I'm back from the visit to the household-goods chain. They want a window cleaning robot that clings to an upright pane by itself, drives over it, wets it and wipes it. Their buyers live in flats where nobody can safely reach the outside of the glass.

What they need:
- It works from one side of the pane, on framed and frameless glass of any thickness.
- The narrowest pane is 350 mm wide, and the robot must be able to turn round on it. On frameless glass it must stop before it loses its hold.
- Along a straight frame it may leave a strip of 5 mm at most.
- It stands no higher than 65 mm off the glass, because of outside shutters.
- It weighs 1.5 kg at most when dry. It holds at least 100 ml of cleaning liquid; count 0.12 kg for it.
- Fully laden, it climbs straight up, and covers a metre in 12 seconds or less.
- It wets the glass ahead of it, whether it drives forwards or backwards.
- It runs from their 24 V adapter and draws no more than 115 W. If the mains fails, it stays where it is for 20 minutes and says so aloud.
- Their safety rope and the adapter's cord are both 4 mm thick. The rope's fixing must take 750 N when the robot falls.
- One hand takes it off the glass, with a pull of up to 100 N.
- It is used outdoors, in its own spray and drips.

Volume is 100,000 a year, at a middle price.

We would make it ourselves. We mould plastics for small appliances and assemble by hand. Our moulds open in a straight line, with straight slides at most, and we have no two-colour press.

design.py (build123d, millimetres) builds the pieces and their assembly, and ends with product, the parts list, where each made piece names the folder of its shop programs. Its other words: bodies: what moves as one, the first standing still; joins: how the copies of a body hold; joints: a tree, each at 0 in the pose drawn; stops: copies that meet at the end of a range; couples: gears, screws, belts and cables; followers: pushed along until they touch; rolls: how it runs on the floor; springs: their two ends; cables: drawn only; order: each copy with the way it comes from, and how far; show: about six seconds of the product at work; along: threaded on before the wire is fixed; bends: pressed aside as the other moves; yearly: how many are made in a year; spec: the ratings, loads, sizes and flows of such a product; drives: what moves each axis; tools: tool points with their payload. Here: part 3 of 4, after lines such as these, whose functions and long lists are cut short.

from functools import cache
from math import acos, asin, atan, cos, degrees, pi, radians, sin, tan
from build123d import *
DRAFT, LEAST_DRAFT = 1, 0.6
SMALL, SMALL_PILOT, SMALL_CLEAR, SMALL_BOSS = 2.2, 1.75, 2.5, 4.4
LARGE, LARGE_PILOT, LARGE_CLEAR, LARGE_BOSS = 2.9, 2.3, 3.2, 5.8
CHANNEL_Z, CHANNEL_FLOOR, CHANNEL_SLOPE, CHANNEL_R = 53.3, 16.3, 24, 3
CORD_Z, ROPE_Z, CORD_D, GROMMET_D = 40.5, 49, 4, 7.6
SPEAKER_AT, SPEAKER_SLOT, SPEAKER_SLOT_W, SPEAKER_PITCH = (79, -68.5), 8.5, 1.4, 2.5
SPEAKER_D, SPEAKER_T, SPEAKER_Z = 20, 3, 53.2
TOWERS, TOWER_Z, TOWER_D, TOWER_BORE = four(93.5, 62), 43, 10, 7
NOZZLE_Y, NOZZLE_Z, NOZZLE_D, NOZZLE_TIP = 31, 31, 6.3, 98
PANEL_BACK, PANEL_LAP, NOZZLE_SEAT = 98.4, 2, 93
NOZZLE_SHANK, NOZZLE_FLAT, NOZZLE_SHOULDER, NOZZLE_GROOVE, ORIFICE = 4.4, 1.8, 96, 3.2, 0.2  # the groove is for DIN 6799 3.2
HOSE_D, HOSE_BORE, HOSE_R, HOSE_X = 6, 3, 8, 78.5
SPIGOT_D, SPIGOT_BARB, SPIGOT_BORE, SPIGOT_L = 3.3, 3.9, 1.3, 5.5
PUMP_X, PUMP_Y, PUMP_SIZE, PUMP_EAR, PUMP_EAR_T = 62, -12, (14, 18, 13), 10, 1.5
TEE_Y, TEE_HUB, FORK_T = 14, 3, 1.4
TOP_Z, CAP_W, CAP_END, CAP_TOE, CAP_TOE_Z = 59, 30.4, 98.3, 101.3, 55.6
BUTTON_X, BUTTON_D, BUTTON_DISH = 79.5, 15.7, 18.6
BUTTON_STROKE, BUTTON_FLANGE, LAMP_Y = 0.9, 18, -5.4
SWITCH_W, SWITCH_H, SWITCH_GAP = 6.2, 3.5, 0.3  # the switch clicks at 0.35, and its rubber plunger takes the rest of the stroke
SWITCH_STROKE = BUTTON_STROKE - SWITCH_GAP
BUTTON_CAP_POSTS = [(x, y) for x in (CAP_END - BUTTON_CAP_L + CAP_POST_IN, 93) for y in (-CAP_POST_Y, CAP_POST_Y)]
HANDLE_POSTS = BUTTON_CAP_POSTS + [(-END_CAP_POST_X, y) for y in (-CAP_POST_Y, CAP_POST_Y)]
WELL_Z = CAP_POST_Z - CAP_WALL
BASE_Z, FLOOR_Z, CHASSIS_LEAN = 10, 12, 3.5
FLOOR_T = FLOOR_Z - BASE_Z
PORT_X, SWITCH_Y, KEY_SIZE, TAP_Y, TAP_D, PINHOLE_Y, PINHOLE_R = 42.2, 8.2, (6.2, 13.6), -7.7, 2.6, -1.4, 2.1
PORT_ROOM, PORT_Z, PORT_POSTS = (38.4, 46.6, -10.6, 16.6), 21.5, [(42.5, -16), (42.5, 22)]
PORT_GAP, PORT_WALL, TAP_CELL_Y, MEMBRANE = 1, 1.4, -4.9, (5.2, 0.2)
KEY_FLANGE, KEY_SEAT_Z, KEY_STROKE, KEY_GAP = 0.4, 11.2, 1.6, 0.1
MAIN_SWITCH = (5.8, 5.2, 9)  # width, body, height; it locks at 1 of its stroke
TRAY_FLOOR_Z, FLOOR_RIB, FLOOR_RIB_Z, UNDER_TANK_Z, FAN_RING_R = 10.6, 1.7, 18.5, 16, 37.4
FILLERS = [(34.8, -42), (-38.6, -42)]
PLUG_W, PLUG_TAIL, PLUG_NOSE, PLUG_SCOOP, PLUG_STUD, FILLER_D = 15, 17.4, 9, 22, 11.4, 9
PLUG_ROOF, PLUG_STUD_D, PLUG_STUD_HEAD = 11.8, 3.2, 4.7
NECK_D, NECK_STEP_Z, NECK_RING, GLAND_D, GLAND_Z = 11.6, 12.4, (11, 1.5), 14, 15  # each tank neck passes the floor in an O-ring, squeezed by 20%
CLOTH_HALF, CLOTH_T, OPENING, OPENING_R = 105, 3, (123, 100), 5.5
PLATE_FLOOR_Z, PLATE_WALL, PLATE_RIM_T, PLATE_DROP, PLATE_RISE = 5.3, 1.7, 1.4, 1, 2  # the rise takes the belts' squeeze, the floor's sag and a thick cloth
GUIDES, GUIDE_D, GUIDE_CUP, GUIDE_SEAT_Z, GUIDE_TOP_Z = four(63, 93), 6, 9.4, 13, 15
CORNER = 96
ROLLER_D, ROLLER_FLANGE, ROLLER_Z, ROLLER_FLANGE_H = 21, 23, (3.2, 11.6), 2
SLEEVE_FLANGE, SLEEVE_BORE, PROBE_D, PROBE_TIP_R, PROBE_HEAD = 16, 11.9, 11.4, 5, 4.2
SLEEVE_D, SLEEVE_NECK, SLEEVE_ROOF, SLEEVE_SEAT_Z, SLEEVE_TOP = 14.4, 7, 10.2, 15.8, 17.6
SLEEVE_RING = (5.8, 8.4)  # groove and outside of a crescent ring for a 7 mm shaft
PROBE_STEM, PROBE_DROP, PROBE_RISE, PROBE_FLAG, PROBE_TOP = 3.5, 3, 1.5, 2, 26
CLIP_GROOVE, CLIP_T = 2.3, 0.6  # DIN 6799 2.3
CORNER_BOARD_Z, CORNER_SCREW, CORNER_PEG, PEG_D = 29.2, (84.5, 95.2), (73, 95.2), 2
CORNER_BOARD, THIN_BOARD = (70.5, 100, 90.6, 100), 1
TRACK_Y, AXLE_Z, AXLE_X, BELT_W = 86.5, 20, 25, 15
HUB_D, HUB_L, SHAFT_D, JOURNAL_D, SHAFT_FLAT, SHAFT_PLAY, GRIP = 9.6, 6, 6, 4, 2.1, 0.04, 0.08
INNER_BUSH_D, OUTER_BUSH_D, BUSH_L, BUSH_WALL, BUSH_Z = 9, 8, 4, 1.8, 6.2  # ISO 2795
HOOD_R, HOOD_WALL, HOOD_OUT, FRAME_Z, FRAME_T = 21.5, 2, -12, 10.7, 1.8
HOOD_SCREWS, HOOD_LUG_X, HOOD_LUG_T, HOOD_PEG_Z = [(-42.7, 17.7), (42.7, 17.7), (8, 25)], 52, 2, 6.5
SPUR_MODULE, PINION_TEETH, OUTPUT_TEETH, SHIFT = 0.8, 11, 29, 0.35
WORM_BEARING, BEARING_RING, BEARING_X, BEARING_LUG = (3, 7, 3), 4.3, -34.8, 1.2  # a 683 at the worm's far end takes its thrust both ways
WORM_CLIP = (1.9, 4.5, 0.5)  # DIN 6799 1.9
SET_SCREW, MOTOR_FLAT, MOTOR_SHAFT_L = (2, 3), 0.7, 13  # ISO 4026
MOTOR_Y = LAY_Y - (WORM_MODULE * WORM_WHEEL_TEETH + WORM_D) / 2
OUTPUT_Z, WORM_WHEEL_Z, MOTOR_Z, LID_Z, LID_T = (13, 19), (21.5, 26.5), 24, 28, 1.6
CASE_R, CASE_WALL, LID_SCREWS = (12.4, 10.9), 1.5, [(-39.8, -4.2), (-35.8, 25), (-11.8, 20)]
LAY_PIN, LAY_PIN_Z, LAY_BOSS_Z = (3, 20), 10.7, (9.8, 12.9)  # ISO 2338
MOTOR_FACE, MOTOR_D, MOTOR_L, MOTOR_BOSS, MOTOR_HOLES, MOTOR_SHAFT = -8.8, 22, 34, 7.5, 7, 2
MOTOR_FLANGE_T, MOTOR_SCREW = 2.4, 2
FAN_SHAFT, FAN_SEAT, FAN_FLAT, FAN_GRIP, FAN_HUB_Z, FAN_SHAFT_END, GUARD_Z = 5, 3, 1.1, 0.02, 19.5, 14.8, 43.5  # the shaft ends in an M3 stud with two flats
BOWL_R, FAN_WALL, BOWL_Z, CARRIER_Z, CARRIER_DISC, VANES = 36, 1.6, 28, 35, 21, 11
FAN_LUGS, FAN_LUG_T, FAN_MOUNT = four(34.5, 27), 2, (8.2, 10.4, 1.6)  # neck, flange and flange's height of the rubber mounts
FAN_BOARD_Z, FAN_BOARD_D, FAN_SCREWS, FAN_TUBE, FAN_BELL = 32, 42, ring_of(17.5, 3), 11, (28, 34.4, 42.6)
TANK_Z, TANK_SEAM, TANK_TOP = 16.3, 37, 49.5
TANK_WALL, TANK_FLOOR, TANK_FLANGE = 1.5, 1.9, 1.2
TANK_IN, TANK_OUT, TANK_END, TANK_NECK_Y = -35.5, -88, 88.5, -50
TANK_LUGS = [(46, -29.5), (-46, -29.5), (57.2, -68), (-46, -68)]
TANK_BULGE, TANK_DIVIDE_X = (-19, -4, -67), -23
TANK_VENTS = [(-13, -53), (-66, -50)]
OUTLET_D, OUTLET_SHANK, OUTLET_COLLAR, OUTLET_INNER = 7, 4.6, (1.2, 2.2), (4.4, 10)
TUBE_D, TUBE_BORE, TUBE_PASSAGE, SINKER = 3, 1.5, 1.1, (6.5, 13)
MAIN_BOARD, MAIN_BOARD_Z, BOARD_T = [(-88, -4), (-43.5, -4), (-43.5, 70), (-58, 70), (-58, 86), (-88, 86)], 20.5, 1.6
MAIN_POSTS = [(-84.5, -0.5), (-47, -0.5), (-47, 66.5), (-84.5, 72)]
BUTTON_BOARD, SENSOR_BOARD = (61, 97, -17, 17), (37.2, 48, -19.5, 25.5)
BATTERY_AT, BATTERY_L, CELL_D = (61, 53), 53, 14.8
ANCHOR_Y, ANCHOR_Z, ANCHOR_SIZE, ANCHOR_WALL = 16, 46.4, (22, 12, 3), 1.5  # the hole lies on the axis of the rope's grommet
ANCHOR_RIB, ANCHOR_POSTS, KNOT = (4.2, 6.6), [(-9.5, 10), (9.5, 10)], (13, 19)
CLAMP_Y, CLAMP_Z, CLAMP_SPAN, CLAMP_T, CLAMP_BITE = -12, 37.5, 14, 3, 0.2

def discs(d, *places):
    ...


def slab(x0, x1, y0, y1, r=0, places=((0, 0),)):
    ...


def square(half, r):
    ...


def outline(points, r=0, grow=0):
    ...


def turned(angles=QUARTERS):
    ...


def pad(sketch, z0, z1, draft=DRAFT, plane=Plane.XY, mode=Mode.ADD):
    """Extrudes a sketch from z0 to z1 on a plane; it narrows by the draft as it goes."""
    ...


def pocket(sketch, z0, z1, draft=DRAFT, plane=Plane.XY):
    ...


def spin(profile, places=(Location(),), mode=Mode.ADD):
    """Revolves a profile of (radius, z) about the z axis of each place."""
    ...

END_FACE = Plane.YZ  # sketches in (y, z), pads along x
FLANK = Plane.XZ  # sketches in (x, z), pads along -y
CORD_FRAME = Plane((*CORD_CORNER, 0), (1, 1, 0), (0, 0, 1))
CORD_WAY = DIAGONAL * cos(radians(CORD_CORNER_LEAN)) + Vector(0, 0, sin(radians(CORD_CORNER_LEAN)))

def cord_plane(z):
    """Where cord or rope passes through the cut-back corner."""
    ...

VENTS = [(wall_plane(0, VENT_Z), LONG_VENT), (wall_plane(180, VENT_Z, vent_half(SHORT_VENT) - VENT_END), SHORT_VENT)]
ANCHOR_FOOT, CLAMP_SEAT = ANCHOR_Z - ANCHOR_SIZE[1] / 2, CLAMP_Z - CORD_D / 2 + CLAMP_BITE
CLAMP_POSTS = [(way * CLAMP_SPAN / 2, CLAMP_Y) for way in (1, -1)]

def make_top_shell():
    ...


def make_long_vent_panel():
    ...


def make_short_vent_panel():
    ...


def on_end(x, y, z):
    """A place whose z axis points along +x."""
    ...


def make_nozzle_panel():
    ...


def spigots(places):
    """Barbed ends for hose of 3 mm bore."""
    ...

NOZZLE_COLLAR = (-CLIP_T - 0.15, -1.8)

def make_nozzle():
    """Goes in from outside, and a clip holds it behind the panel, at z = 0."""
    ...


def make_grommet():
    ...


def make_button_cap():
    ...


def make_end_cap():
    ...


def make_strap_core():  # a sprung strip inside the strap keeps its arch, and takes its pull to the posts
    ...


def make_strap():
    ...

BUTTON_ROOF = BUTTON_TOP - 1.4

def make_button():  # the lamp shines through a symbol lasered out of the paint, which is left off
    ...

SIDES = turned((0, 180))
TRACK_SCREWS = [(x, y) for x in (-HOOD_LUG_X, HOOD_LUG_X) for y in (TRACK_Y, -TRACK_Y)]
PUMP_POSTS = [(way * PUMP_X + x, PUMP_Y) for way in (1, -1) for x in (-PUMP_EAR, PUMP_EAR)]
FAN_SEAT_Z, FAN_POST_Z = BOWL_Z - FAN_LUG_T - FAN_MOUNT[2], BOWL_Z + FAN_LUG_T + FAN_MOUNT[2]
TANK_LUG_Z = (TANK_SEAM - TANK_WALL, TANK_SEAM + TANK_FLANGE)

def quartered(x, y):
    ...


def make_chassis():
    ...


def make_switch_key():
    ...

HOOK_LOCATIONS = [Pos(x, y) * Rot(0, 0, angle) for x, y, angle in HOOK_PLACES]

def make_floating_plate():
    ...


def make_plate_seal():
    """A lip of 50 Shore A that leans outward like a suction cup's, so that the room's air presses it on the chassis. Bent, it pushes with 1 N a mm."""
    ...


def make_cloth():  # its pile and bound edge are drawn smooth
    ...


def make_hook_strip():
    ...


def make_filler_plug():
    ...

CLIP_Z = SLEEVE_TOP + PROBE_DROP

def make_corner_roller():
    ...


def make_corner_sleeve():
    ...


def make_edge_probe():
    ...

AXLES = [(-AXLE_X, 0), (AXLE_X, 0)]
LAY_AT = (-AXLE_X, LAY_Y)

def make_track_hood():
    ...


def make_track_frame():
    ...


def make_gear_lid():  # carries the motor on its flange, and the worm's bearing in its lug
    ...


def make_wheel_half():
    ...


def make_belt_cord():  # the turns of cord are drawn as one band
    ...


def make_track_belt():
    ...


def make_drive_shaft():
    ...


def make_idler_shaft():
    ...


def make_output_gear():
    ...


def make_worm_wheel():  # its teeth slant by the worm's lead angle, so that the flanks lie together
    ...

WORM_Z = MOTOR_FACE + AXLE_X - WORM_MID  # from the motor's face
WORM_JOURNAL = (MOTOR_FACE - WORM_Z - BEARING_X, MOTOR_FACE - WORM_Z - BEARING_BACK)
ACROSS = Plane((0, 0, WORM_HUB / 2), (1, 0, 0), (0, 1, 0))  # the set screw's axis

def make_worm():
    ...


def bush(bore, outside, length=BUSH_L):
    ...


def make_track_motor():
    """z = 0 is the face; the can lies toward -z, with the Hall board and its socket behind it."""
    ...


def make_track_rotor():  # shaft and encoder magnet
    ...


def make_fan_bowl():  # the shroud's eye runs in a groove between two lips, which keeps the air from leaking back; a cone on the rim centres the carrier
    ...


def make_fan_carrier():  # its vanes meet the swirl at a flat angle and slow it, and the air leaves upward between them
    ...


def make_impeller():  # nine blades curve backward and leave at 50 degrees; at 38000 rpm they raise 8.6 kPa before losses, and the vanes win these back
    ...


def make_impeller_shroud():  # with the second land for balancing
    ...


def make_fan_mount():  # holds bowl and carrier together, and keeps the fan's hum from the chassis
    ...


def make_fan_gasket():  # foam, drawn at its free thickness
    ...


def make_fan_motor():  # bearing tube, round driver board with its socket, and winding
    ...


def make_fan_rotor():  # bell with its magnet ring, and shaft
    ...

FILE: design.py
# ---- Spray system
def tank_outline(grow, bulge=False):
    """Two chambers and the channel that belongs to the +x one, with notches for the shell's towers."""
    tower_x, tower_y = TOWERS[0][0] - TOWER_D / 2 - 2.2, -TOWERS[0][1]
    end = [(TANK_END, TANK_IN), (TANK_END, tower_y + 10), (tower_x, tower_y + 4), (tower_x, tower_y - 4), (TANK_END, tower_y - 10), (TANK_END, TANK_OUT + 7), (TANK_END - 7, TANK_OUT)]
    x0, x1, y = TANK_BULGE
    outer = [(58, TANK_OUT), (58, -77), (63.5, -71), (63.5, -63.5), (50, TANK_NECK_Y), *([(x1, TANK_NECK_Y), (x1, y), (x0, y), (x0, TANK_NECK_Y)] if bulge else []),
             (-43, TANK_NECK_Y), (-43, -60), (-52.5, -60), (-52.5, TANK_OUT)]
    inner = [(-24, TANK_IN), (-14, TANK_IN - 2.7), (14, TANK_IN - 2.7), (24, TANK_IN)]
    return outline([*end, *outer, *[(-x, y) for x, y in end[::-1]], *inner], 2.5 + grow / 2, grow)


def tank_body(grow, z0, z1, bulge=False, mode=Mode.ADD):
    draft = abs(z1 - z0) * tan(radians(LEAST_DRAFT + 0.1))
    loft([Pos(0, 0, z0) * tank_outline(grow, bulge), Pos(0, 0, z1) * tank_outline(grow - draft, bulge)], ruled=True, mode=mode)


PARTITION = slab(TANK_DIVIDE_X - 0.9, TANK_DIVIDE_X + 0.9, TANK_IN - 0.9, TANK_NECK_Y + 0.7)  # each end has its own water, filler, vent and pump
OUTLETS = [Plane((way * PUMP_X, TANK_IN, NOZZLE_Z), (1, 0, 0), (0, 1, 0)) for way in (1, -1)]

@cache
def make_tank_tub():
    (lug_z, rim), floor, neck, shoulder = TANK_LUG_Z, TANK_Z + TANK_FLOOR, NECK_D / 2, PLUG_ROOF + 1.2 * NECK_RING[1]
    with BuildPart() as tub:
        with BuildSketch(Plane.XY.offset(lug_z)):
            add(tank_outline(TANK_FLANGE, True))
            for x, y in TANK_LUGS:
                with Locations(Pos(x, y) * Rot(0, 0, -90 if y > TANK_IN else 0 if x > 0 else 180)):
                    Circle(3)
                    Rectangle(6, 6, align=(Align.MIN, Align.CENTER))
            add(discs(SMALL_CLEAR, *TANK_LUGS), mode=Mode.SUBTRACT)
        extrude(amount=rim - lug_z)
        tank_body(0, lug_z, TANK_Z)
        spin([(0, BASE_Z), (neck - 0.3, BASE_Z), (neck, BASE_Z + 0.6), (neck, shoulder), (neck + 0.35, shoulder), (neck + 0.4, TANK_Z), (0, TANK_Z)], FILLERS)
        pocket(tank_outline(0.2, True), TANK_SEAM, rim, 0)
        tank_body(-TANK_WALL, TANK_SEAM, floor, mode=Mode.SUBTRACT)
        pad(PARTITION, floor, TANK_SEAM, LEAST_DRAFT)
        bore = FILLER_D / 2
        spin([(0, BASE_Z), (bore, BASE_Z), (bore, NECK_STEP_Z), (bore + 0.18, NECK_STEP_Z), (bore + 0.24, floor), (0, floor)], FILLERS, Mode.SUBTRACT)
        for outlet in OUTLETS:
            pocket(discs(OUTLET_D), 0, -TANK_WALL - 1, 0, outlet)
    return tub.part


@cache
def make_tank_top():
    with BuildPart() as top:
        tank_body(0, TANK_SEAM, TANK_TOP, True)
        tank_body(-TANK_WALL, TANK_SEAM, TANK_TOP - TANK_FLOOR, True, Mode.SUBTRACT)
        pad(PARTITION, TANK_TOP - TANK_FLOOR, TANK_SEAM, LEAST_DRAFT)
        spin([(4.2, TANK_TOP), (5.6, TANK_TOP), (5.5, TANK_TOP + 2.5), (4.3, TANK_TOP + 2.5)], TANK_VENTS)
        pocket(discs(4, *TANK_VENTS), TANK_TOP, TANK_TOP - TANK_FLOOR, 0)
    return top.part


@cache
def make_vent_valve():  # a duckbill lets air in as the pumps draw
    with BuildPart() as valve:
        spin([(1, 1.2), (3.9, 1.2), (3.9, 0), (2.1, 0), (2.1, -TANK_FLOOR), (2.6, -TANK_FLOOR), (0.6, -6), (0, -6), (0, -5.4), (1, -2)])
    return valve.part


@cache
def make_neck_ring():
    bore, cord = NECK_RING
    with BuildPart() as ring:
        Torus((bore + cord) / 2, cord / 2)
    return ring.part


@cache
def make_outlet_seal():  # the connector's shank spreads it in the wall, whose outer face is z = 0
    bore, neck, flange, inside = OUTLET_SHANK / 2 - 0.15, OUTLET_D / 2 + 0.15, OUTLET_COLLAR[0], -TANK_WALL - 0.1
    with BuildPart() as seal:
        spin([(bore, flange), (neck + 0.7, flange), (neck + 0.7, -0.05), (neck, -0.05), (neck, inside), (neck + 0.4, inside), (neck - 0.4, inside - 1.4), (bore, inside - 1.4)])
    return seal.part


@cache
def make_outlet_connector():
    shank, (under, over), (inside, tip), small = OUTLET_SHANK / 2, OUTLET_COLLAR, OUTLET_INNER, TUBE_BORE / 2
    with BuildPart() as connector:
        spin([(0, over), (OUTLET_D / 2, over), (OUTLET_D / 2, under), (shank, under), (shank, 1.3 - inside), (shank + 0.3, 1.3 - inside), (shank - 0.3, -inside), (small + 0.15, -inside),
              (small + 0.15, 1.6 - tip), (small + 0.35, 1.6 - tip), (small, -tip), (0, -tip)])
        spigots([Pos(0, 0, over)])
        pocket(discs(TUBE_PASSAGE), -tip, over + SPIGOT_L, 0)
    return connector.part


@cache
def make_strainer():
    (d, length), small = SINKER, TUBE_BORE / 2
    with BuildPart() as strainer:
        spin([(0, -3.5), (small, -3.5), (small + 0.35, -2), (small + 0.15, -2), (small + 0.15, 0.5), (d / 2 - 1, 0.5), (d / 2, 1.5), (d / 2, length - 1), (d / 2 - 1, length), (0, length)])
        pocket(discs(TUBE_PASSAGE), -3.5, length, 0)
        pocket(discs(d - 2.5), length, length - 2, 0)
    return strainer.part


PUMP_PORT = PUMP_SIZE[1] / 2


def along_y(y, way):
    return Plane((0, y, 0), (1, 0, 0), (0, way, 0)).location


@cache
def make_spray_pump():
    w, length, h = PUMP_SIZE
    with BuildPart() as pump:
        pad(slab(-w / 2, w / 2, -h / 2, h / 2, 1.5), -length / 2, length / 2, 0, FLANK)
        pad(slab(-PUMP_EAR - 3, PUMP_EAR + 3, -3, 3, 2.5), -PUMP_EAR_T / 2, PUMP_EAR_T / 2, 0)
        pocket(discs(SMALL_CLEAR, (-PUMP_EAR, 0), (PUMP_EAR, 0)), -1, 1, 0)
        spigots([along_y(way * PUMP_PORT, way) for way in (1, -1)])
        pocket(discs(SPIGOT_BORE), -length, length, 0, FLANK)
    return pump.part


@cache
def make_hose_tee():
    arms = [Rot(0, 0, angle) * along_y(TEE_HUB, 1) for angle in (0, 90, 180)]
    with BuildPart() as tee:
        Box(2 * TEE_HUB, 2 * TEE_HUB, 2 * TEE_HUB)
        spigots(arms)
        pocket(discs(SPIGOT_BORE), -10, 10, 0, FLANK)
        pocket(discs(SPIGOT_BORE - 0.1), 0, -10, 0, END_FACE)
    return tee.part


def hose(*points, d=HOSE_D, bore=HOSE_BORE):
    """Silicone hose along a path whose z = 0 is the nozzles' plane."""
    with BuildPart() as part:
        with BuildLine() as path:
            FilletPolyline(*points, radius=HOSE_R) if len(points) > 2 else Line(*points)
        with BuildSketch(Plane(Vector(points[0]), z_dir=Vector(points[1]) - Vector(points[0]))):
            Circle(d / 2)
            Circle(bore / 2, mode=Mode.SUBTRACT)
        sweep(path=path.wire())
    return part.part


NOZZLE_TAIL, PUMP_INLET = NOZZLE_SEAT + NOZZLE_COLLAR[1] - 0.5, (PUMP_X, PUMP_Y - PUMP_PORT - 0.5)
SINKER_AT = (73, -67.5)
PICK_UP = [(PUMP_X, TANK_IN - OUTLET_INNER[0] - 0.5), (PUMP_X, -49.5), (SINKER_AT[0], -60.5), SINKER_AT]
HOSES = {
    "Suction hose": [PUMP_INLET, (PUMP_X, TANK_IN + OUTLET_COLLAR[1] + 0.5)],
    "Feed hose": [(PUMP_X, PUMP_Y + PUMP_PORT + 0.5), (PUMP_X, TEE_Y), (HOSE_X - TEE_HUB - 0.5, TEE_Y)],
    "Short hose": [(HOSE_X, TEE_Y + TEE_HUB + 0.5), (HOSE_X, NOZZLE_Y), (NOZZLE_TAIL, NOZZLE_Y)],
    "Long hose": [(HOSE_X, TEE_Y - TEE_HUB - 0.5), (HOSE_X, -NOZZLE_Y), (NOZZLE_TAIL, -NOZZLE_Y)],
}


# ---- Boards and other electrics
def board(sketch, holes, thickness):
    with BuildPart() as part:
        with BuildSketch():
            add(sketch)
            for d, places in holes:
                add(discs(d, *places), mode=Mode.SUBTRACT)
        extrude(amount=thickness)
    return part.part


@cache
def make_main_board():
    return board(outline(MAIN_BOARD, 2), [(SMALL_CLEAR, MAIN_POSTS)], BOARD_T)


@cache
def make_button_board():
    return board(slab(*BUTTON_BOARD, 2), [(SMALL_CLEAR, BUTTON_CAP_POSTS)], THIN_BOARD)


@cache
def make_sensor_board():
    return board(slab(*SENSOR_BOARD, 2), [(SMALL_CLEAR, PORT_POSTS)], THIN_BOARD)


@cache
def make_corner_board():
    with BuildSketch() as sketch:
        add(slab(*CORNER_BOARD))
        fillet(sketch.vertices().sort_by(Axis((0, 0, 0), (1, 1, 0)))[-1], 5.5)
    return board(sketch.sketch, [(SMALL_CLEAR, [CORNER_SCREW]), (PEG_D, [CORNER_PEG])], THIN_BOARD)


@cache
def make_sensor_gasket():  # foam, drawn at its free thickness
    x0, x1, y0, y1 = PORT_ROOM
    with BuildPart() as gasket:
        with BuildSketch():
            add(slab(x0 - 1.9, x1 + 2.1, y0 - 2.6, y1 + 2.6, 2))
            for ends in ((y0 + 0.4, TAP_CELL_Y - 0.8), (TAP_CELL_Y + PORT_WALL + 0.9, y1 - 0.4)):
                add(slab(x0 + 0.4, x1 - 0.9, *ends, 1), mode=Mode.SUBTRACT)
        extrude(amount=1.5)
    return gasket.part


@cache
def make_tap_membrane():  # lets the pressure through to the sensor, and keeps the water out
    with BuildPart() as membrane:
        extrude(discs(MEMBRANE[0]), MEMBRANE[1])
    return membrane.part


@cache
def make_main_switch():
    width, body, _ = MAIN_SWITCH
    with BuildPart() as switch:
        pad(square(width / 2, 0.3), 0, body, 0)
        pocket(square(1.3, 0), body, 1, 0)
    return switch.part


@cache
def make_main_plunger():
    with BuildPart() as plunger:
        pad(square(1.25, 0), 1 + KEY_STROKE - KEY_GAP, MAIN_SWITCH[2], 0)
    return plunger.part


@cache
def make_light_barrier():  # hangs under its board, slot downward
    with BuildPart() as barrier:
        pad(slab(-2.1, 2.1, -3.2, 3.2), 0, -5.2, 0)
        pocket(slab(-3, 3, -1.5, 1.5), -1.2, -5.2, 0)
    return barrier.part


@cache
def make_button_switch():
    with BuildPart() as switch:
        pad(square(SWITCH_W / 2, 0.4), 0, 2.6, 0)
        pocket(discs(3), 2.6, 1.2 - SWITCH_STROKE, 0)
    return switch.part


@cache
def make_switch_plunger():
    with BuildPart() as plunger:
        pad(discs(2.9), 1.2, SWITCH_H, 0)
    return plunger.part


@cache
def make_speaker():
    with BuildPart() as speaker:
        spin([(0, -SPEAKER_T), (6, -SPEAKER_T), (6, -2.2), (SPEAKER_D / 2, -1.8), (SPEAKER_D / 2, 0), (8.4, 0), (4, -0.8), (0, -0.4)])
    return speaker.part


@cache
def make_battery():  # four cells, two by two, in a shrink sleeve
    with BuildPart() as battery:
        pad(slab(-CELL_D, CELL_D, 0, 2 * CELL_D, CELL_D / 2 - 0.2), -BATTERY_L / 2, BATTERY_L / 2, 0, END_FACE)
    return battery.part


@cache
def make_battery_pad():  # foam, drawn at its free thickness
    with BuildPart() as cushion:
        extrude(slab(-19, 19, -7, 7, 2), 2)
    return cushion.part


@cache
def make_cord_clamp():
    with BuildPart() as clamp:
        with BuildSketch():
            SlotCenterToCenter(CLAMP_SPAN, 7)
            add(discs(LARGE_CLEAR, (-CLAMP_SPAN / 2, 0), (CLAMP_SPAN / 2, 0)), mode=Mode.SUBTRACT)
        extrude(amount=CLAMP_T)
        pad(slab(-3, 3, -0.8, 0.8, places=[(0, -2.2), (0, 2.2)]), 0, -0.3, 30)
    return clamp.part


@cache
def make_rope_anchor():  # stands square to the rope, which is knotted behind its hole
    width, height, thickness = ANCHOR_SIZE
    with BuildPart() as anchor:
        with BuildSketch():
            RectangleRounded(width, height, 2)
            Circle(CORD_D / 2 + 0.25, mode=Mode.SUBTRACT)
        extrude(amount=thickness)
    return anchor.part


# ---- Springs and standard parts
SPRINGS = {  # wire, outside, active coils, free and fitted length
    "Plate spring": (0.6, 8.4, 4, 12, GUIDE_SEAT_Z - PLATE_FLOOR_Z),
    "Probe spring": (0.35, 7.6, 4, 14, SLEEVE_ROOF - PROBE_HEAD),
    "Button spring": (0.5, 9.2, 2, 7.4, BUTTON_ROOF - CHANNEL_Z),
}


def spring(name):
    wire, outside, _, _, length = SPRINGS[name]
    with BuildPart() as part:
        spin([(outside / 2 - wire, 0), (outside / 2, 0), (outside / 2, length), (outside / 2 - wire, length)])
    return part.part


@cache
def make_plate_spring():
    return spring("Plate spring")


@cache
def make_probe_spring():
    return spring("Probe spring")


@cache
def make_button_spring():
    return spring("Button spring")


def screw(d, length, head, height, point=True):
    tip = [(0.1 * d, -length), (d / 2, 0.8 * d - length)] if point else [(0.38 * d, -length), (d / 2, 0.3 - length)]
    with BuildPart() as part:
        spin([(0, -length), *tip, (d / 2, 0), (head / 2, 0), (head / 2, 0.55 * height), (0.63 * d, height), (0, height)])
        pocket(slab(-d / 2, d / 2, -0.12 * d, 0.12 * d, places=turned((0, 90))), height, 0.4 * height, 0)
    return part.part


def set_screw(d, length):
    with BuildPart() as part:
        spin([(0, -length), (0.375 * d, -length), (d / 2, 0.12 * d - length), (d / 2, 0), (0, 0)])
        with BuildSketch():
            RegularPolygon(0.225 * d, 6, major_radius=False)
        extrude(amount=-0.6 * d, mode=Mode.SUBTRACT)
    return part.part


def lock_nut(d, flats, hex_h, height):
    with BuildPart() as nut:
        with BuildSketch():
            RegularPolygon(flats / 2, 6, major_radius=False)
        extrude(amount=hex_h)
        spin([(0, hex_h), (0.47 * flats, hex_h), (0.47 * flats, height - 0.4), (0.4 * flats, height), (0, height)])
        pocket(discs(d), 0, height, 0)
    return nut.part


def e_clip(groove, outside, thickness=CLIP_T):
    jaw, mouth = 0.42 * groove, 0.3 * outside
    with BuildPart() as clip:
        with BuildSketch():
            Circle(outside / 2)
            Circle(groove / 2, mode=Mode.SUBTRACT)
            Polygon((0, -jaw), (jaw, -jaw), (outside / 2, -mouth), (outside / 2, mouth), (jaw, jaw), (0, jaw), align=None, mode=Mode.SUBTRACT)
        extrude(amount=thickness)
    return clip.part


def dowel(d, length):
    with BuildPart() as pin:
        spin([(0, 0), (d / 2 - 0.3, 0), (d / 2, 0.3), (d / 2, length - 0.3), (d / 2 - 0.3, length), (0, length)])
    return pin.part


# ---- Where the pieces stand
OVER = Rot(180, 0, 0)
ALONG_X = Plane((0, 0, 0), (0, 1, 0), (-1, 0, 0)).location  # in a module: z runs from the motor toward its worm
MODULES = [side * Pos(0, TRACK_Y, AXLE_Z) * Rot(90, 0, 0) for side in SIDES]  # left (+y), right
MOTORS = [module * Pos(MOTOR_FACE, MOTOR_Y, MOTOR_Z) * ALONG_X for module in MODULES]
CORNERS = [quarter * Pos(CORNER, CORNER) for quarter in turned()]
NOZZLES = [side * on_end(NOZZLE_SEAT, y, NOZZLE_Z) for side in SIDES for y in (NOZZLE_Y, -NOZZLE_Y)]
ENDS = [Pos(0, 0, NOZZLE_Z), Pos(0, 0, NOZZLE_Z) * Rot(0, 180, 0)]  # the spray lines of the +x and -x ends
BUTTON_BOARD_Z = WELL_Z - THIN_BOARD
SWITCH_PLACE, MAIN_SWITCH_PLACE = Pos(BUTTON_X, 0, WELL_Z), Pos(PORT_X, SWITCH_Y, PORT_Z) * OVER
WORMS = [motor * Pos(0, 0, WORM_Z) for motor in MOTORS]
SCREWS = {
    "Shell screw": [Pos(x, y, TOWER_Z - FLOOR_T) * OVER for x, y in TOWERS],
    "Fan screw": [Pos(x, y, FAN_POST_Z) for x, y in FAN_LUGS],
    "Clamp screw": [CORD_FRAME.location * Pos(x, y, CLAMP_SEAT - CLAMP_T) * OVER for x, y in CLAMP_POSTS],
    "Anchor screw": [CORD_FRAME.location * Pos(x, y, ANCHOR_FOOT) * OVER for x, y in ANCHOR_POSTS],
    "Handle screw": [Pos(x, y, BUTTON_BOARD_Z if x > 0 else WELL_Z) * OVER for x, y in HANDLE_POSTS],
    "Tank screw": [Pos(x, y, TANK_LUG_Z[1]) for x, y in TANK_LUGS],
    "Hood screw": [module * Pos(x, y, FRAME_Z + FRAME_T) for module in MODULES for x, y in HOOD_SCREWS],
    "Lid screw": [module * Pos(x, y, LID_Z + LID_T) for module in MODULES for x, y in LID_SCREWS],
    "Track screw": [Pos(x, y, FLOOR_Z + HOOD_LUG_T) for x, y in TRACK_SCREWS],
    "Fan motor screw": [Pos(x, y, FAN_BOARD_Z + BOARD_T) for x, y in FAN_SCREWS],
    "Pump screw": [Pos(x, y, NOZZLE_Z + PUMP_EAR_T / 2) for x, y in PUMP_POSTS],
    "Board screw": [Pos(x, y, MAIN_BOARD_Z + BOARD_T) for x, y in MAIN_POSTS],
    "Sensor screw": [Pos(x, y, PORT_Z + THIN_BOARD) for x, y in PORT_POSTS],
    "Corner screw": [Pos(x, y, CORNER_BOARD_Z + THIN_BOARD) for x, y in quartered(*CORNER_SCREW)],
    "Plate screw": [Pos(x, y, GUIDE_TOP_Z + PLATE_DROP) for x, y in GUIDES],
    "Motor screw": [motor * Pos(way * MOTOR_HOLES, 0, MOTOR_FLANGE_T) for motor in MOTORS for way in (1, -1)],
}
LARGE_SCREWS, WASHER_SCREWS = ("Shell screw", "Clamp screw"), ("Plate screw", "Fan screw", "Anchor screw")
LONG_SCREWS = ("Handle screw", "Tank screw", "Hood screw")
SHORT_SCREWS = ("Lid screw", "Track screw", "Fan motor screw", "Pump screw", "Board screw", "Sensor screw", "Corner screw")

if __name__ == "__main__":
    large, long, short = screw(LARGE, 9.5, 5.5, 2.4), screw(SMALL, 8, 4.2, 1.8), screw(SMALL, 6.5, 4.2, 1.8)
    washer_head, motor_screw, fan_nut, lay_pin = screw(LARGE, 8, 9, 2), screw(MOTOR_SCREW, 5, 4, 1.6, False), lock_nut(FAN_SEAT, 5.5, 2.4, 4), dowel(*LAY_PIN)
    probe_clip, nozzle_clip, sleeve_clip, worm_clip = e_clip(CLIP_GROOVE, 6), e_clip(NOZZLE_GROOVE, 7), e_clip(*SLEEVE_RING), e_clip(*WORM_CLIP)
    inner_ring, outer_ring = bush(WORM_BEARING[0], BEARING_RING, WORM_BEARING[2]), bush(BEARING_RING + 0.1, *WORM_BEARING[1:])
    inner_bush, outer_bush, grub = bush(SHAFT_D, INNER_BUSH_D), bush(JOURNAL_D, OUTER_BUSH_D), set_screw(*SET_SCREW)
    hoses, pick_up = {name: hose(*points) for name, points in HOSES.items()}, hose(*PICK_UP, d=TUBE_D, bore=TUBE_BORE)
    assembly = Compound(children=[
        Location() * make_chassis(),  # Chassis-1
        Location() * make_top_shell(),  # Top shell-1
        VENTS[0][0].location * make_long_vent_panel(),  # Long vent panel-1
        VENTS[1][0].location * make_short_vent_panel(),  # Short vent panel-1
        *[side * make_nozzle_panel() for side in SIDES],  # Nozzle panel
        *[place * make_nozzle() for place in NOZZLES],  # Nozzle
        *[place * Pos(0, 0, -CLIP_T) * Rot(0, 0, -90) * nozzle_clip for place in NOZZLES],  # Nozzle clip
        *[cord_plane(z).location * make_grommet() for z in (CORD_Z, ROPE_Z)],  # Grommet
        Location() * make_strap(),  # Strap-1
        Location() * make_strap_core(),  # Strap core-1
        Location() * make_button_cap(),  # Button cap-1
        Rot(0, 0, 180) * make_end_cap(),  # End cap-1
        Pos(BUTTON_X, 0) * make_button(),  # Button-1
        Pos(BUTTON_X, 0, CHANNEL_Z) * make_button_spring(),  # Button spring-1
        Pos(0, 0, BUTTON_BOARD_Z) * make_button_board(),  # Button board-1
        SWITCH_PLACE * make_button_switch(),  # Button switch-1
        SWITCH_PLACE * make_switch_plunger(),  # Switch plunger-1
        MAIN_SWITCH_PLACE * make_main_switch(),  # Main switch-1
        MAIN_SWITCH_PLACE * make_main_plunger(),  # Main plunger-1
        Pos(*SPEAKER_AT, SPEAKER_Z) * make_speaker(),  # Speaker-1
        Location() * make_floating_plate(),  # Floating plate-1
        Location() * make_plate_seal(),  # Plate seal-1
        *[Pos(x, y, PLATE_FLOOR_Z) * make_plate_spring() for x, y in GUIDES],  # Plate spring
        *[Pos(0, 0, CLOTH_T) * place * make_hook_strip() for place in HOOK_LOCATIONS],  # Hook strip
        Location() * make_cloth(),  # Cloth-1
        *[Pos(x, y) * make_filler_plug() for x, y in FILLERS],  # Filler plug
        Pos(PORT_X, SWITCH_Y) * make_switch_key(),  # Switch key-1
        *[corner * make_corner_roller() for corner in CORNERS],  # Corner roller
        *[corner * make_corner_sleeve() for corner in CORNERS],  # Corner sleeve
        *[corner * Pos(0, 0, SLEEVE_SEAT_Z) * Rot(0, 0, 45) * sleeve_clip for corner in CORNERS],  # Sleeve clip
        *[corner * make_edge_probe() for corner in CORNERS],  # Edge probe
        *[corner * Pos(0, 0, PROBE_HEAD) * make_probe_spring() for corner in CORNERS],  # Probe spring
        *[corner * Pos(0, 0, CLIP_Z) * Rot(0, 0, 45) * probe_clip for corner in CORNERS],  # Probe clip
        *[quarter * Pos(0, 0, CORNER_BOARD_Z) * make_corner_board() for quarter in turned()],  # Corner board
        *[corner * Pos(0, 0, CORNER_BOARD_Z) * Rot(0, 0, 45) * make_light_barrier() for corner in CORNERS],  # Light barrier
        *[module * make_track_hood() for module in MODULES],  # Track hood
        *[module * make_track_frame() for module in MODULES],  # Track frame
        *[module * make_gear_lid() for module in MODULES],  # Gear lid
        *[module * make_track_belt() for module in MODULES],  # Track belt
        *[module * make_belt_cord() for module in MODULES],  # Belt cord
        *[module * Pos(*axle) * Rot(0, flip, 0) * make_wheel_half() for module in MODULES for axle in AXLES for flip in (0, 180)],  # Wheel half
        *[module * Pos(*AXLES[0]) * make_drive_shaft() for module in MODULES],  # Drive shaft
        *[module * Pos(*AXLES[1]) * make_idler_shaft() for module in MODULES],  # Idler shaft
        *[module * Pos(*axle, BUSH_Z) * inner_bush for module in MODULES for axle in AXLES],  # Inner bush
        *[module * Pos(*axle, -BUSH_Z - BUSH_L) * outer_bush for module in MODULES for axle in AXLES],  # Outer bush
        *[module * Pos(*AXLES[0]) * make_output_gear() for module in MODULES],  # Output gear
        *[module * Pos(*LAY_AT) * make_worm_wheel() for module in MODULES],  # Worm wheel
        *[module * Pos(*LAY_AT, LAY_PIN_Z) * lay_pin for module in MODULES],  # Gear pin
        *[worm * make_worm() for worm in WORMS],  # Worm
        *[worm * Pos(0, 0, WORM_JOURNAL[0]) * inner_ring for worm in WORMS],  # Worm bearing inner ring
        *[worm * Pos(0, 0, WORM_JOURNAL[0]) * outer_ring for worm in WORMS],  # Worm bearing outer ring
        *[worm * Pos(0, 0, WORM_JOURNAL[1]) * Rot(0, 0, -90) * worm_clip for worm in WORMS],  # Worm clip
        *[worm * ACROSS.location * Pos(0, 0, MOTOR_FLAT + SET_SCREW[1]) * grub for worm in WORMS],  # Set screw
        *[motor * make_track_motor() for motor in MOTORS],  # Track motor
        *[motor * make_track_rotor() for motor in MOTORS],  # Track rotor
        Pos(0, 0, BASE_Z) * make_fan_gasket(),  # Fan gasket-1
        Location() * make_fan_bowl(),  # Fan bowl-1
        Location() * make_fan_carrier(),  # Fan carrier-1
        *[Pos(x, y, BOWL_Z) * make_fan_mount() for x, y in FAN_LUGS],  # Fan mount
        Location() * make_fan_motor(),  # Fan motor-1
        Location() * make_fan_rotor(),  # Fan rotor-1
        Location() * make_impeller(),  # Impeller-1
        Location() * make_impeller_shroud(),  # Impeller shroud-1
        Pos(0, 0, FAN_HUB_Z) * OVER * fan_nut,  # Impeller nut-1
        Location() * make_tank_tub(),  # Tank tub-1
        Location() * make_tank_top(),  # Tank top-1
        *[Pos(x, y, TANK_TOP) * make_vent_valve() for x, y in TANK_VENTS],  # Vent valve
        *[Pos(x, y, PLUG_ROOF + NECK_RING[1] / 2) * make_neck_ring() for x, y in FILLERS],  # Neck ring
        *[outlet.location * make_outlet_seal() for outlet in OUTLETS],  # Outlet seal
        *[outlet.location * make_outlet_connector() for outlet in OUTLETS],  # Outlet connector
        *[end * pick_up for end in ENDS],  # Pick-up tube
        *[end * Pos(SINKER_AT[0], 0) * along_y(SINKER_AT[1], -1) * make_strainer() for end in ENDS],  # Strainer
        *[end * Pos(PUMP_X, PUMP_Y) * make_spray_pump() for end in ENDS],  # Spray pump
        *[end * Pos(HOSE_X, TEE_Y) * make_hose_tee() for end in ENDS],  # Hose tee
        *[end * hoses["Suction hose"] for end in ENDS],  # Suction hose
        *[end * hoses["Feed hose"] for end in ENDS],  # Feed hose
        *[end * hoses["Short hose"] for end in ENDS],  # Short hose
        *[end * hoses["Long hose"] for end in ENDS],  # Long hose
        Pos(0, 0, MAIN_BOARD_Z) * make_main_board(),  # Main board-1
        Pos(0, 0, PORT_Z - PORT_GAP) * make_sensor_gasket(),  # Sensor gasket-1

        Pos(PORT_X, TAP_Y, BASE_Z) * make_tap_membrane(),  # Tap membrane-1
        Pos(0, 0, PORT_Z) * make_sensor_board(),  # Sensor board-1
        Pos(*BATTERY_AT, FLOOR_RIB_Z) * make_battery(),  # Battery-1
        Pos(*BATTERY_AT, FLOOR_RIB_Z + 2 * CELL_D) * make_battery_pad(),  # Battery pad-1
        CORD_FRAME.location * Pos(0, CLAMP_Y, CLAMP_SEAT) * OVER * make_cord_clamp(),  # Cord clamp-1
        CORD_FRAME.location * Pos(0, ANCHOR_Y, ANCHOR_Z) * Rot(90, 0, 0) * make_rope_anchor(),  # Rope anchor-1
        *[place * large for place in SCREWS["Shell screw"]],  # Shell screw
        *[place * washer_head for place in SCREWS["Fan screw"]],  # Fan screw
        *[place * large for place in SCREWS["Clamp screw"]],  # Clamp screw
        *[place * washer_head for place in SCREWS["Anchor screw"]],  # Anchor screw
        *[place * long for place in SCREWS["Handle screw"]],  # Handle screw
        *[place * long for place in SCREWS["Tank screw"]],  # Tank screw
        *[place * long for place in SCREWS["Hood screw"]],  # Hood screw
        *[place * short for place in SCREWS["Lid screw"]],  # Lid screw
        *[place * short for place in SCREWS["Track screw"]],  # Track screw
        *[place * short for place in SCREWS["Fan motor screw"]],  # Fan motor screw
        *[place * short for place in SCREWS["Pump screw"]],  # Pump screw
        *[place * short for place in SCREWS["Board screw"]],  # Board screw
        *[place * short for place in SCREWS["Sensor screw"]],  # Sensor screw
        *[place * short for place in SCREWS["Corner screw"]],  # Corner screw
        *[place * washer_head for place in SCREWS["Plate screw"]],  # Plate screw
        *[place * motor_screw for place in SCREWS["Motor screw"]],  # Motor screw
    ])


# ---- The product
GREY, DARK, BLACK, WHITE, STEEL = "#596166 paint", "#3a3e42 paint", "#161718 plastic", "#e9e6dc plastic", "#77797b paint"
MADE = {
    "Chassis": ("PC-ABS", BLACK), "Top shell": ("PC-ABS", GREY), "Long vent panel": ("PC-ABS", "#4c5257 paint"), "Short vent panel": ("PC-ABS", "#4c5257 paint"),
    "Nozzle panel": ("PC-ABS", DARK), "Nozzle": ("acetal (POM)", BLACK), "Strap": ("TPU", "#1f2021 plastic"), "Button cap": ("PC-ABS", STEEL), "End cap": ("PC-ABS", STEEL),
    "Button": ("PC", STEEL), "Floating plate": ("PC-ABS", BLACK), "Plate seal": ("silicone", "black rubber"), "Cloth": ("fabric", "#6b747a fabric"),
    "Strap core": ("stainless spring steel 301", "stainless steel"), "Switch key": ("ABS", "#0c0c0d plastic"),
    "Filler plug": ("silicone", "black rubber"), "Corner roller": ("acetal (POM)", BLACK), "Corner sleeve": ("PA6", BLACK), "Edge probe": ("acetal (POM)", BLACK),
    "Track hood": ("PA6-GF30", "#2b2c2e plastic"), "Track frame": ("PA6-GF30", "#2b2c2e plastic"), "Gear lid": ("PA6-GF30", "#8d9092 plastic"),
    "Track belt": ("rubber EPDM", "#303133 rubber"), "Wheel half": ("acetal (POM)", BLACK), "Drive shaft": ("stainless steel 304", "stainless steel"),
    "Idler shaft": ("stainless steel 304", "stainless steel"), "Output gear": ("PA6-GF30", WHITE), "Worm wheel": ("acetal (POM)", WHITE), "Worm": ("brass C360", "brass"),
    "Fan gasket": ("foam", "black foam"), "Fan bowl": ("PC-ABS", BLACK), "Fan carrier": ("PA6-GF30", "#d9c76a plastic"), "Impeller": ("PA6-GF30", "#8d9092 plastic"),
    "Impeller shroud": ("PA6-GF30", "#8d9092 plastic"), "Tank tub": ("copolyester", "clear"), "Tank top": ("copolyester", "clear"),
    "Main board": ("FR4", "green"), "Button board": ("FR4", "green"), "Sensor board": ("FR4", "green"), "Corner board": ("FR4", "green"),  # coated against water, except on sensors, switches and sockets
    "Sensor gasket": ("foam", "black foam"), "Battery pad": ("foam", "black foam"), "Cord clamp": ("PA6-GF30", BLACK), "Rope anchor": ("stainless steel 304", "stainless steel"),
    **{name: ("stainless steel 304", "stainless steel") for name in SPRINGS},
}
TRACK_MOTOR = "brushed DC motor 22 x 34, 24 V 5.5 W, 10 mN m at 5200 rpm, with sleeve bearings, end float and coated Hall encoder"
FAN_MOTOR = "brushless outer-rotor fan motor 28 x 8, 24 V 70 W, 38000 rpm, with two ball bearings and a coated driver board that runs from 12 V"
SWITCH = "sealed tactile switch 6.2 x 6.2 x 3.5 with rubber plunger, 2.6 N, 32 V 50 mA"
LATCHING_SWITCH = "self-locking push switch 5.8 x 5.8 x 9, 3 N, 30 V 0.1 A"
HOSE = {"material": "silicone", "finish": "#bcd3ea plastic", "tube": HOSE_D}
BOUGHT = {
    "Track motor": {"bought": TRACK_MOTOR, "finish": "zinc steel", "material": "mild steel S235", "grams": 58,
                    "threads": [{"male": False, "d": MOTOR_SCREW, "pitch": 0.4, "from": [x, 0, 0], "to": [x, 0, -4]} for x in (MOTOR_HOLES, -MOTOR_HOLES)]},
    "Track rotor": {"bought": TRACK_MOTOR, "finish": "blackened steel", "material": "hardened shaft steel", "grams": 4},
    "Fan motor": {"bought": FAN_MOTOR, "finish": "#1f7a45 plastic", "material": "electrical steel M270-35A", "grams": 52},
    "Fan rotor": {"bought": FAN_MOTOR, "finish": "stainless steel", "material": "stainless steel 420", "grams": 21,
                  "threads": [{"male": True, "d": FAN_SEAT, "pitch": 0.5, "from": [0, 0, FAN_SHAFT_END], "to": [0, 0, FAN_HUB_Z + 1.5]}]},
    "Impeller nut": {"bought": "ISO10511 M3"},
    "Spray pump": {"bought": "solenoid micro pump with check valves, 24 V 4 W, 2 bar, 40 ml/min", "finish": WHITE, "material": "PPS-GF40", "grams": 18},
    "Battery": {"bought": "lithium-ion pack 4S 14500, 14.8 V 800 mAh, with protection board, thermistor and sealed ends", "finish": "#1e62d0 plastic", "grams": 94},
    "Speaker": {"bought": "speaker 20 mm, 8 ohm 1 W, with adhesive rim", "finish": BLACK, "grams": 3},
    "Button switch": {"bought": SWITCH, "finish": "stainless steel", "grams": 0.2},
    "Switch plunger": {"bought": SWITCH, "finish": BLACK, "grams": 0.02},
    "Main switch": {"bought": LATCHING_SWITCH, "finish": BLACK, "grams": 0.3},
    "Main plunger": {"bought": LATCHING_SWITCH, "finish": WHITE, "grams": 0.05},
    "Tap membrane": {"bought": "self-adhesive ePTFE vent membrane 5.2 mm, IP67, air-permeable", "finish": WHITE, "material": "fabric"},
    "Light barrier": {"bought": "slotted photo interrupter, 3 mm gap, 3.3 V 10 mA", "finish": BLACK, "grams": 0.2},
    "Inner bush": {"bought": "sintered bronze bush 6 x 9 x 4", "finish": "bronze", "material": "sintered bronze"},
    "Outer bush": {"bought": "sintered bronze bush 4 x 8 x 4", "finish": "bronze", "material": "sintered bronze"},
    "Belt cord": {"bought": "endless band of wound polyester cord, 210 x 14 x 0.5", "finish": "#3b3c3e fabric", "material": "PET"},
    "Gear pin": {"bought": "ISO2338 3x20"},
    "Set screw": {"bought": "ISO4026 M2x3"},  # with a locking patch, as the motor screws have
    "Worm bearing inner ring": {"bought": "BEARING 683"},
    "Worm bearing outer ring": {"bought": "BEARING 683"},
    "Worm clip": {"bought": "DIN6799 1.9"},
    "Sleeve clip": {"bought": "crescent retaining ring for a 7 mm shaft", "finish": "blackened steel", "material": "spring steel", "flexible": True},
    "Probe clip": {"bought": "DIN6799 2.3"},
    "Nozzle clip": {"bought": "DIN6799 3.2"},
    "Grommet": {"bought": "snap-in cable grommet, 4 mm bore", "finish": "#2a2c2e rubber", "material": "TPE"},
    "Vent valve": {"bought": "duckbill check valve 4 mm", "finish": "#3f7fd0 rubber", "material": "silicone"},
    "Fan mount": {"bought": "anti-vibration grommet, bore 6, neck 8.2, 40 Shore A", "finish": "#3f7fd0 rubber", "material": "silicone"},
    "Neck ring": {"bought": "ORING 11x1.5", "material": "rubber EPDM"},
    "Outlet seal": {"bought": "tank grommet for a 7 mm hole", "finish": "black rubber", "material": "rubber EPDM"},
    "Outlet connector": {"bought": "barbed tank connector, 3 mm to 1.5 mm hose", "finish": WHITE, "material": "PP"},
    "Pick-up tube": {"bought": "silicone hose 1.5 x 3", **HOSE, "tube": TUBE_D},
    "Strainer": {"bought": "weighted pick-up filter 6.5 x 13 with 0.1 mm gauze, for 1.5 mm hose", "finish": "stainless steel", "material": "stainless steel 304"},
    "Hook strip": {"bought": "self-adhesive hook tape 14 mm", "finish": BLACK, "material": "fabric"},
    "Hose tee": {"bought": "barbed tee for 3 mm hose", "finish": WHITE, "material": "PP"},
    **{name: {"bought": "silicone hose 3 x 6", **HOSE} for name in HOSES},  # cut straight from the coil, and drawn as they lie
    **{name: {"bought": "TAPPING 2.9x9.5"} for name in LARGE_SCREWS},
    **{name: {"bought": "TAPPING 2.2x8"} for name in LONG_SCREWS},
    **{name: {"bought": "TAPPING 2.2x6.5"} for name in SHORT_SCREWS},
    **{name: {"bought": "washer-head screw for plastics 2.9 x 8, head 9", "finish": "zinc steel", "material": "cold-heading steel C10C",
              "threads": [{"male": True, "d": LARGE, "pitch": -1.3, "from": [0, 0, 0], "to": [0, 0, -8]}]} for name in WASHER_SCREWS},
    "Motor screw": {"bought": "ISO7045 M2x5"},
}
UP, DOWN = [0, 0, 1], [0, 0, -1]
TRACKS = list(enumerate(("left", "right"), 1))
SPUR_RATIO = OUTPUT_TEETH / PINION_TEETH


def copies(name, count=None, first=1):
    return [f"{name}-{k}" for k in range(first, first + (count or len(SCREWS[name])))]


def of_track(name, n, each):
    return copies(name, each, each * (n - 1) + 1)


def point(place, x=0, y=0, z=0):
    return [round(v, 3) for v in (place * Pos(x, y, z)).position]


def put(names, way=None, travel=60, **more):
    return {"put": [names] if isinstance(names, str) else names, **({"from": way, "travel": travel} if way else {}), **more}


def track_steps(n):
    inward, outward, worm_way = ([0, -1, 0], [0, 1, 0], [-1, 0, 0]) if n == 1 else ([0, 1, 0], [0, -1, 0], [1, 0, 0])
    halves = of_track("Wheel half", n, 4)
    return [
        {"group": f"belt {n}", "steps": [put(f"Belt cord-{n}"), put(f"Track belt-{n}", in_place="poured")]},  # the rubber is pressed and cured over the cord
        {"group": f"hood {n}", "steps": [put(f"Track hood-{n}"), put(of_track("Outer bush", n, 2), inward, 25)]},
        {"group": f"worm {n}", "steps": [put([f"Track motor-{n}", f"Track rotor-{n}"]), put(f"Worm-{n}", worm_way, 20), put(f"Set screw-{n}", outward, 15)]},  # set with a gauge, in the middle of the shaft's end float
        {"group": f"motor {n}", "steps": [
            put(f"Gear lid-{n}"), put([f"Worm bearing outer ring-{n}", f"Worm bearing inner ring-{n}"], worm_way, 15), put(f"@worm {n}", [-v for v in worm_way], 40),
            put(of_track("Motor screw", n, 2), worm_way, 40), put(f"Worm clip-{n}", outward, 15), put(f"Worm wheel-{n}", UP, 25), put(f"Gear pin-{n}", outward, 25)]},
        {"group": f"track {n}", "steps": [
            put(f"Track frame-{n}"), put(of_track("Inner bush", n, 2), outward, 15), put([f"Drive shaft-{n}", f"Idler shaft-{n}"], outward, 30),
            put(halves[::2], outward, 25), put(f"@belt {n}", outward, 25), put(halves[1::2], outward, 25), put(f"@hood {n}", outward, 30),
            put(of_track("Hood screw", n, 3), inward, 30), put(f"Output gear-{n}", inward, 25), put(f"@motor {n}", inward, 25),
            put(of_track("Lid screw", n, 3), inward, 20)]},  # both meshes get 1.5 g of PTFE grease before the lid goes on
    ]


ORDER = [
    *track_steps(1), *track_steps(2),
    {"group": "impeller", "steps": [put("Impeller-1"), put("Impeller shroud-1", DOWN, 15)]},
    {"group": "fan", "steps": [
        put("Fan carrier-1"), put(["Fan motor-1", "Fan rotor-1"], UP, 30), put(copies("Fan motor screw"), UP, 25), put("@impeller", DOWN, 20),
        put("Impeller nut-1", DOWN, 15),  # the fan is now run, and balanced in two planes to G 2.5 by milling the lands of impeller and shroud
        put("Fan bowl-1", DOWN, 25), put(copies("Fan mount", 4), UP, 15)]},
    *[{"group": f"manifold {n}", "steps": [put(f"Hose tee-{n}"), put(f"Short hose-{n}", [0, 1, 0], 8), put(f"Long hose-{n}", [0, -1, 0], 8)]} for n in (1, 2)],
    *[{"group": f"spray head {n}", "steps": [
        put(f"Nozzle panel-{n}"), put(of_track("Nozzle", n, 2), [way, 0, 0], 25), put(of_track("Nozzle clip", n, 2), UP, 25), put(f"@manifold {n}", [-way, 0, 0], 25)]} for n, way in ((1, 1), (2, -1))],
    *[{"group": f"pick-up {n}", "steps": [put(f"Strainer-{n}"), put(f"Pick-up tube-{n}", [0, 1, 0], 8)]} for n in (1, 2)],
    {"group": "tank", "steps": [
        put("Tank tub-1"), put(copies("Outlet seal", 2), [0, 1, 0], 10), put(copies("Outlet connector", 2), [0, 1, 0], 15), *[put(f"@pick-up {n}", path=[[0, -5.2, 0], [0, 0, 20]]) for n in (1, 2)],
        put("Tank top-1", UP, 20), put(copies("Vent valve", 2), UP, 15), put(copies("Suction hose", 2), [0, 1, 0], 15), put(copies("Spray pump", 2), [0, 1, 0], 15)]},
    *[{"group": f"corner board {k}", "steps": [put(f"Corner board-{k}"), put(f"Light barrier-{k}", DOWN, 10)]} for k in range(1, 5)],
    {"group": "plate", "steps": [put("Floating plate-1"), put("Plate seal-1", UP, 20), put(copies("Hook strip", 4), DOWN, 10), put(copies("Plate spring", 4), UP, 25)]},
    {"group": "button board", "steps": [put("Button board-1"), put(["Button switch-1", "Switch plunger-1"], UP, 10)]},
    {"group": "sensor board", "steps": [put("Sensor board-1"), put(["Main switch-1", "Main plunger-1"], DOWN, 10)]},
    {"group": "strap", "steps": [put("Strap core-1"), put("Strap-1", in_place="poured")]},  # injection moulded over the core
    {"group": "lid", "steps": [
        put("Top shell-1"), put("Long vent panel-1", list(VENTS[0][0].z_dir), 15), put("Short vent panel-1", list(VENTS[1][0].z_dir), 15),
        put(copies("Grommet", 2), list(CORD_WAY), 15), put("Speaker-1", DOWN, 45), put("@strap", UP, 15), put("Button spring-1", UP, 15), put("Button-1", UP, 15),
        put(["Button cap-1", "End cap-1"], UP, 15), put("@button board", DOWN, 45), put(copies("Handle screw"), DOWN, 45),
        put("Rope anchor-1", DOWN, 45), put(copies("Anchor screw"), DOWN, 45),  # rope and cord are threaded, knotted and clamped here, on the bench
        put("Cord clamp-1", DOWN, 45), put(copies("Clamp screw"), DOWN, 45)]},
    put("Chassis-1"),
    put(copies("Corner roller", 4), DOWN, 15), put(copies("Corner sleeve", 4), DOWN, 25),
    *[put(f"Sleeve clip-{k}", point(quarter, -0.707, -0.707), 10) for k, quarter in enumerate(turned(), 1)],
    put(copies("Probe spring", 4), DOWN, 20), put(copies("Edge probe", 4), DOWN, 30),
    *[put(f"Probe clip-{k}", point(quarter, -0.707, -0.707), 8) for k, quarter in enumerate(turned(), 1)],
    *[put(f"@corner board {k}", UP, 30) for k in range(1, 5)], put(copies("Corner screw"), UP, 30),
    put("@track 1", UP), put("@track 2", UP), put(copies("Track screw"), UP),
    put("Switch key-1", UP), put("Tap membrane-1", UP), put("Sensor gasket-1", UP), put("@sensor board", UP), put(copies("Sensor screw"), UP),
    put("Fan gasket-1", UP), put("@fan", UP), put(copies("Fan screw"), UP),
    put("@plate", DOWN, 25), put(copies("Plate screw"), UP),
    put("Main board-1", UP), put(copies("Board screw"), UP), put("Battery-1", UP), put("Battery pad-1", UP),
    put(copies("Neck ring", 2), UP), put("@tank", UP), put(copies("Tank screw") + copies("Pump screw"), UP),
    put("@spray head 1", UP), put("@spray head 2", UP),
    *[put(f"Feed hose-{n}", path=[[-5.5 * way, 5.5, 0], [0, 0, 20]]) for n, way in ((1, 1), (2, -1))],  # its elbow bends as it goes on the pump, and on the tee in its fork
    # the looms are plugged in, their plugs filled with silicone grease; those of the cord and the lid have a loop, so that the lid can stand on its edge meanwhile
    put("@lid", UP), put(copies("Shell screw"), DOWN), put(copies("Filler plug", 2), DOWN, 25), put("Cloth-1", DOWN, 15),
]

BODIES = {"frame": ["Chassis-1"], "fan": ["Fan rotor-1", "Impeller-1", "Impeller shroud-1", "Impeller nut-1"], "button": ["Button-1"], "switch plunger": ["Switch plunger-1"],
          "main key": ["Switch key-1"], "main plunger": ["Main plunger-1"], "plate": ["Floating plate-1", "Plate seal-1", "Cloth-1", *copies("Hook strip", 4), *copies("Plate screw")]}
JOINTS = [
    {"name": "fan", "type": "hinge", "on": "frame", "moves": "fan", "at": [0, 0, FAN_BOARD_Z], "axis": UP},
    {"name": "plate", "type": "slide", "on": "frame", "moves": "plate", "at": [*GUIDES[0], GUIDE_TOP_Z], "axis": UP, "range": [-PLATE_DROP, PLATE_RISE], "lifted": True},
    {"name": "button", "type": "slide", "on": "frame", "moves": "button", "at": [BUTTON_X, 0, TOP_Z], "axis": UP, "range": [-BUTTON_STROKE, 0]},
    {"name": "switch", "type": "slide", "on": "frame", "moves": "switch plunger", "at": [BUTTON_X, 0, WELL_Z], "axis": UP, "range": [-SWITCH_STROKE, 0]},
    {"name": "main key", "type": "slide", "on": "frame", "moves": "main key", "at": [PORT_X, SWITCH_Y, BASE_Z], "axis": UP, "range": [0, KEY_STROKE]},
    {"name": "main switch", "type": "slide", "on": "frame", "moves": "main plunger", "at": [PORT_X, SWITCH_Y, PORT_Z], "axis": UP, "range": [0, KEY_STROKE - KEY_GAP]},
]
STOPS = [
    {"joint": "main key", "at": 0, "between": ["Switch key-1", "Chassis-1"]}, {"joint": "main key", "at": KEY_STROKE, "between": ["Switch key-1", "Sensor board-1"]},
    *[{"joint": "plate", "at": -PLATE_DROP, "between": [screw_head, "Chassis-1"]} for screw_head in copies("Plate screw")],
    {"joint": "plate", "at": PLATE_RISE, "between": ["Floating plate-1", "Chassis-1"]},
    {"joint": "button", "at": 0, "between": ["Button-1", "Button cap-1"]}, {"joint": "button", "at": -BUTTON_STROKE, "between": ["Button-1", "Top shell-1"]},
]
COIL_SPRINGS = [
    {"copy": "Button spring-1", "from": ["frame", [BUTTON_X, 0, CHANNEL_Z]], "to": ["button", [BUTTON_X, 0, BUTTON_ROOF]]},
    *[{"copy": f"Plate spring-{k}", "from": ["frame", [x, y, GUIDE_SEAT_Z]], "to": ["plate", [x, y, PLATE_FLOOR_Z]]} for k, (x, y) in enumerate(GUIDES, 1)],
]
JOINS = [
    ["Long vent panel-1", "Top shell-1", "snap"], ["Short vent panel-1", "Top shell-1", "snap"], ["Speaker-1", "Top shell-1", "glue"],
    *[[grommet, "Top shell-1", "snap"] for grommet in copies("Grommet", 2)], ["Button switch-1", "Button board-1", "solder"],
    ["Strap-1", "Strap core-1", "overmould"], ["Main switch-1", "Sensor board-1", "solder"], ["Tap membrane-1", "Chassis-1", "glue"],
    ["Impeller shroud-1", "Impeller-1", "weld"], ["Tank top-1", "Tank tub-1", "weld"],  # ultrasonic welds, drawn without their energy directors
    ["Fan gasket-1", "Chassis-1", "glue"], ["Impeller-1", "Fan rotor-1", "press"], *[[valve, "Tank top-1", "snap"] for valve in copies("Vent valve", 2)],
    *[[mount, "Fan bowl-1", "snap"] for mount in copies("Fan mount", 4)],
    *[[plug, other, how] for plug in copies("Filler plug", 2) for other, how in (("Tank tub-1", "press"), ("Chassis-1", "snap"))],
    ["Plate seal-1", "Floating plate-1", "press"], ["Battery pad-1", "Battery-1", "glue"], ["Sensor gasket-1", "Chassis-1", "glue"],
    *[[strip, other, how] for strip in copies("Hook strip", 4) for other, how in (("Floating plate-1", "glue"), ("Cloth-1", "sew"))],
    *[[f"Nozzle clip-{k}", f"Nozzle-{k}", "snap"] for k in range(1, 5)],
]
for n, short_nozzle, long_nozzle in ((1, 1, 2), (2, 4, 3)):
    pump, tee, connector = f"Spray pump-{n}", f"Hose tee-{n}", f"Outlet connector-{n}"
    JOINS += [[f"Outlet seal-{n}", "Tank tub-1", "snap"], [connector, f"Outlet seal-{n}", "press"]]
    for line, *ends in ((f"Pick-up tube-{n}", f"Strainer-{n}", connector), (f"Suction hose-{n}", connector, pump), (f"Feed hose-{n}", pump, tee),
                        (f"Short hose-{n}", tee, f"Nozzle-{short_nozzle}"), (f"Long hose-{n}", tee, f"Nozzle-{long_nozzle}")):
        JOINS += [[line, end, "press"] for end in ends]

for k, corner in enumerate(CORNERS, 1):
    BODIES |= {f"probe {k}": [f"Edge probe-{k}", f"Probe clip-{k}"], f"roller {k}": [f"Corner roller-{k}"]}
    JOINTS += [  # a probe also drops where the pane ends, without the robot being lifted
        {"name": f"probe {k}", "type": "slide", "on": "frame", "moves": f"probe {k}", "at": point(corner, z=SLEEVE_ROOF), "axis": UP, "range": [-PROBE_DROP, PROBE_RISE], "lifted": True, "holds_by": "load"},
        {"name": f"roller {k}", "type": "hinge", "on": "frame", "moves": f"roller {k}", "at": point(corner, z=sum(ROLLER_Z) / 2), "axis": UP}]
    STOPS += [{"joint": f"probe {k}", "at": at, "between": [f"{piece}-{k}", f"Corner sleeve-{k}"]} for at, piece in ((-PROBE_DROP, "Probe clip"), (PROBE_RISE, "Edge probe"))]
    COIL_SPRINGS.append({"copy": f"Probe spring-{k}", "from": ["frame", point(corner, z=SLEEVE_ROOF)], "to": [f"probe {k}", point(corner, z=PROBE_HEAD)]})
    JOINS += [[f"Corner sleeve-{k}", "Chassis-1", "press"], [f"Sleeve clip-{k}", f"Corner sleeve-{k}", "snap"], [f"Probe clip-{k}", f"Edge probe-{k}", "snap"], [f"Light barrier-{k}", f"Corner board-{k}", "solder"]]

COUPLES = []
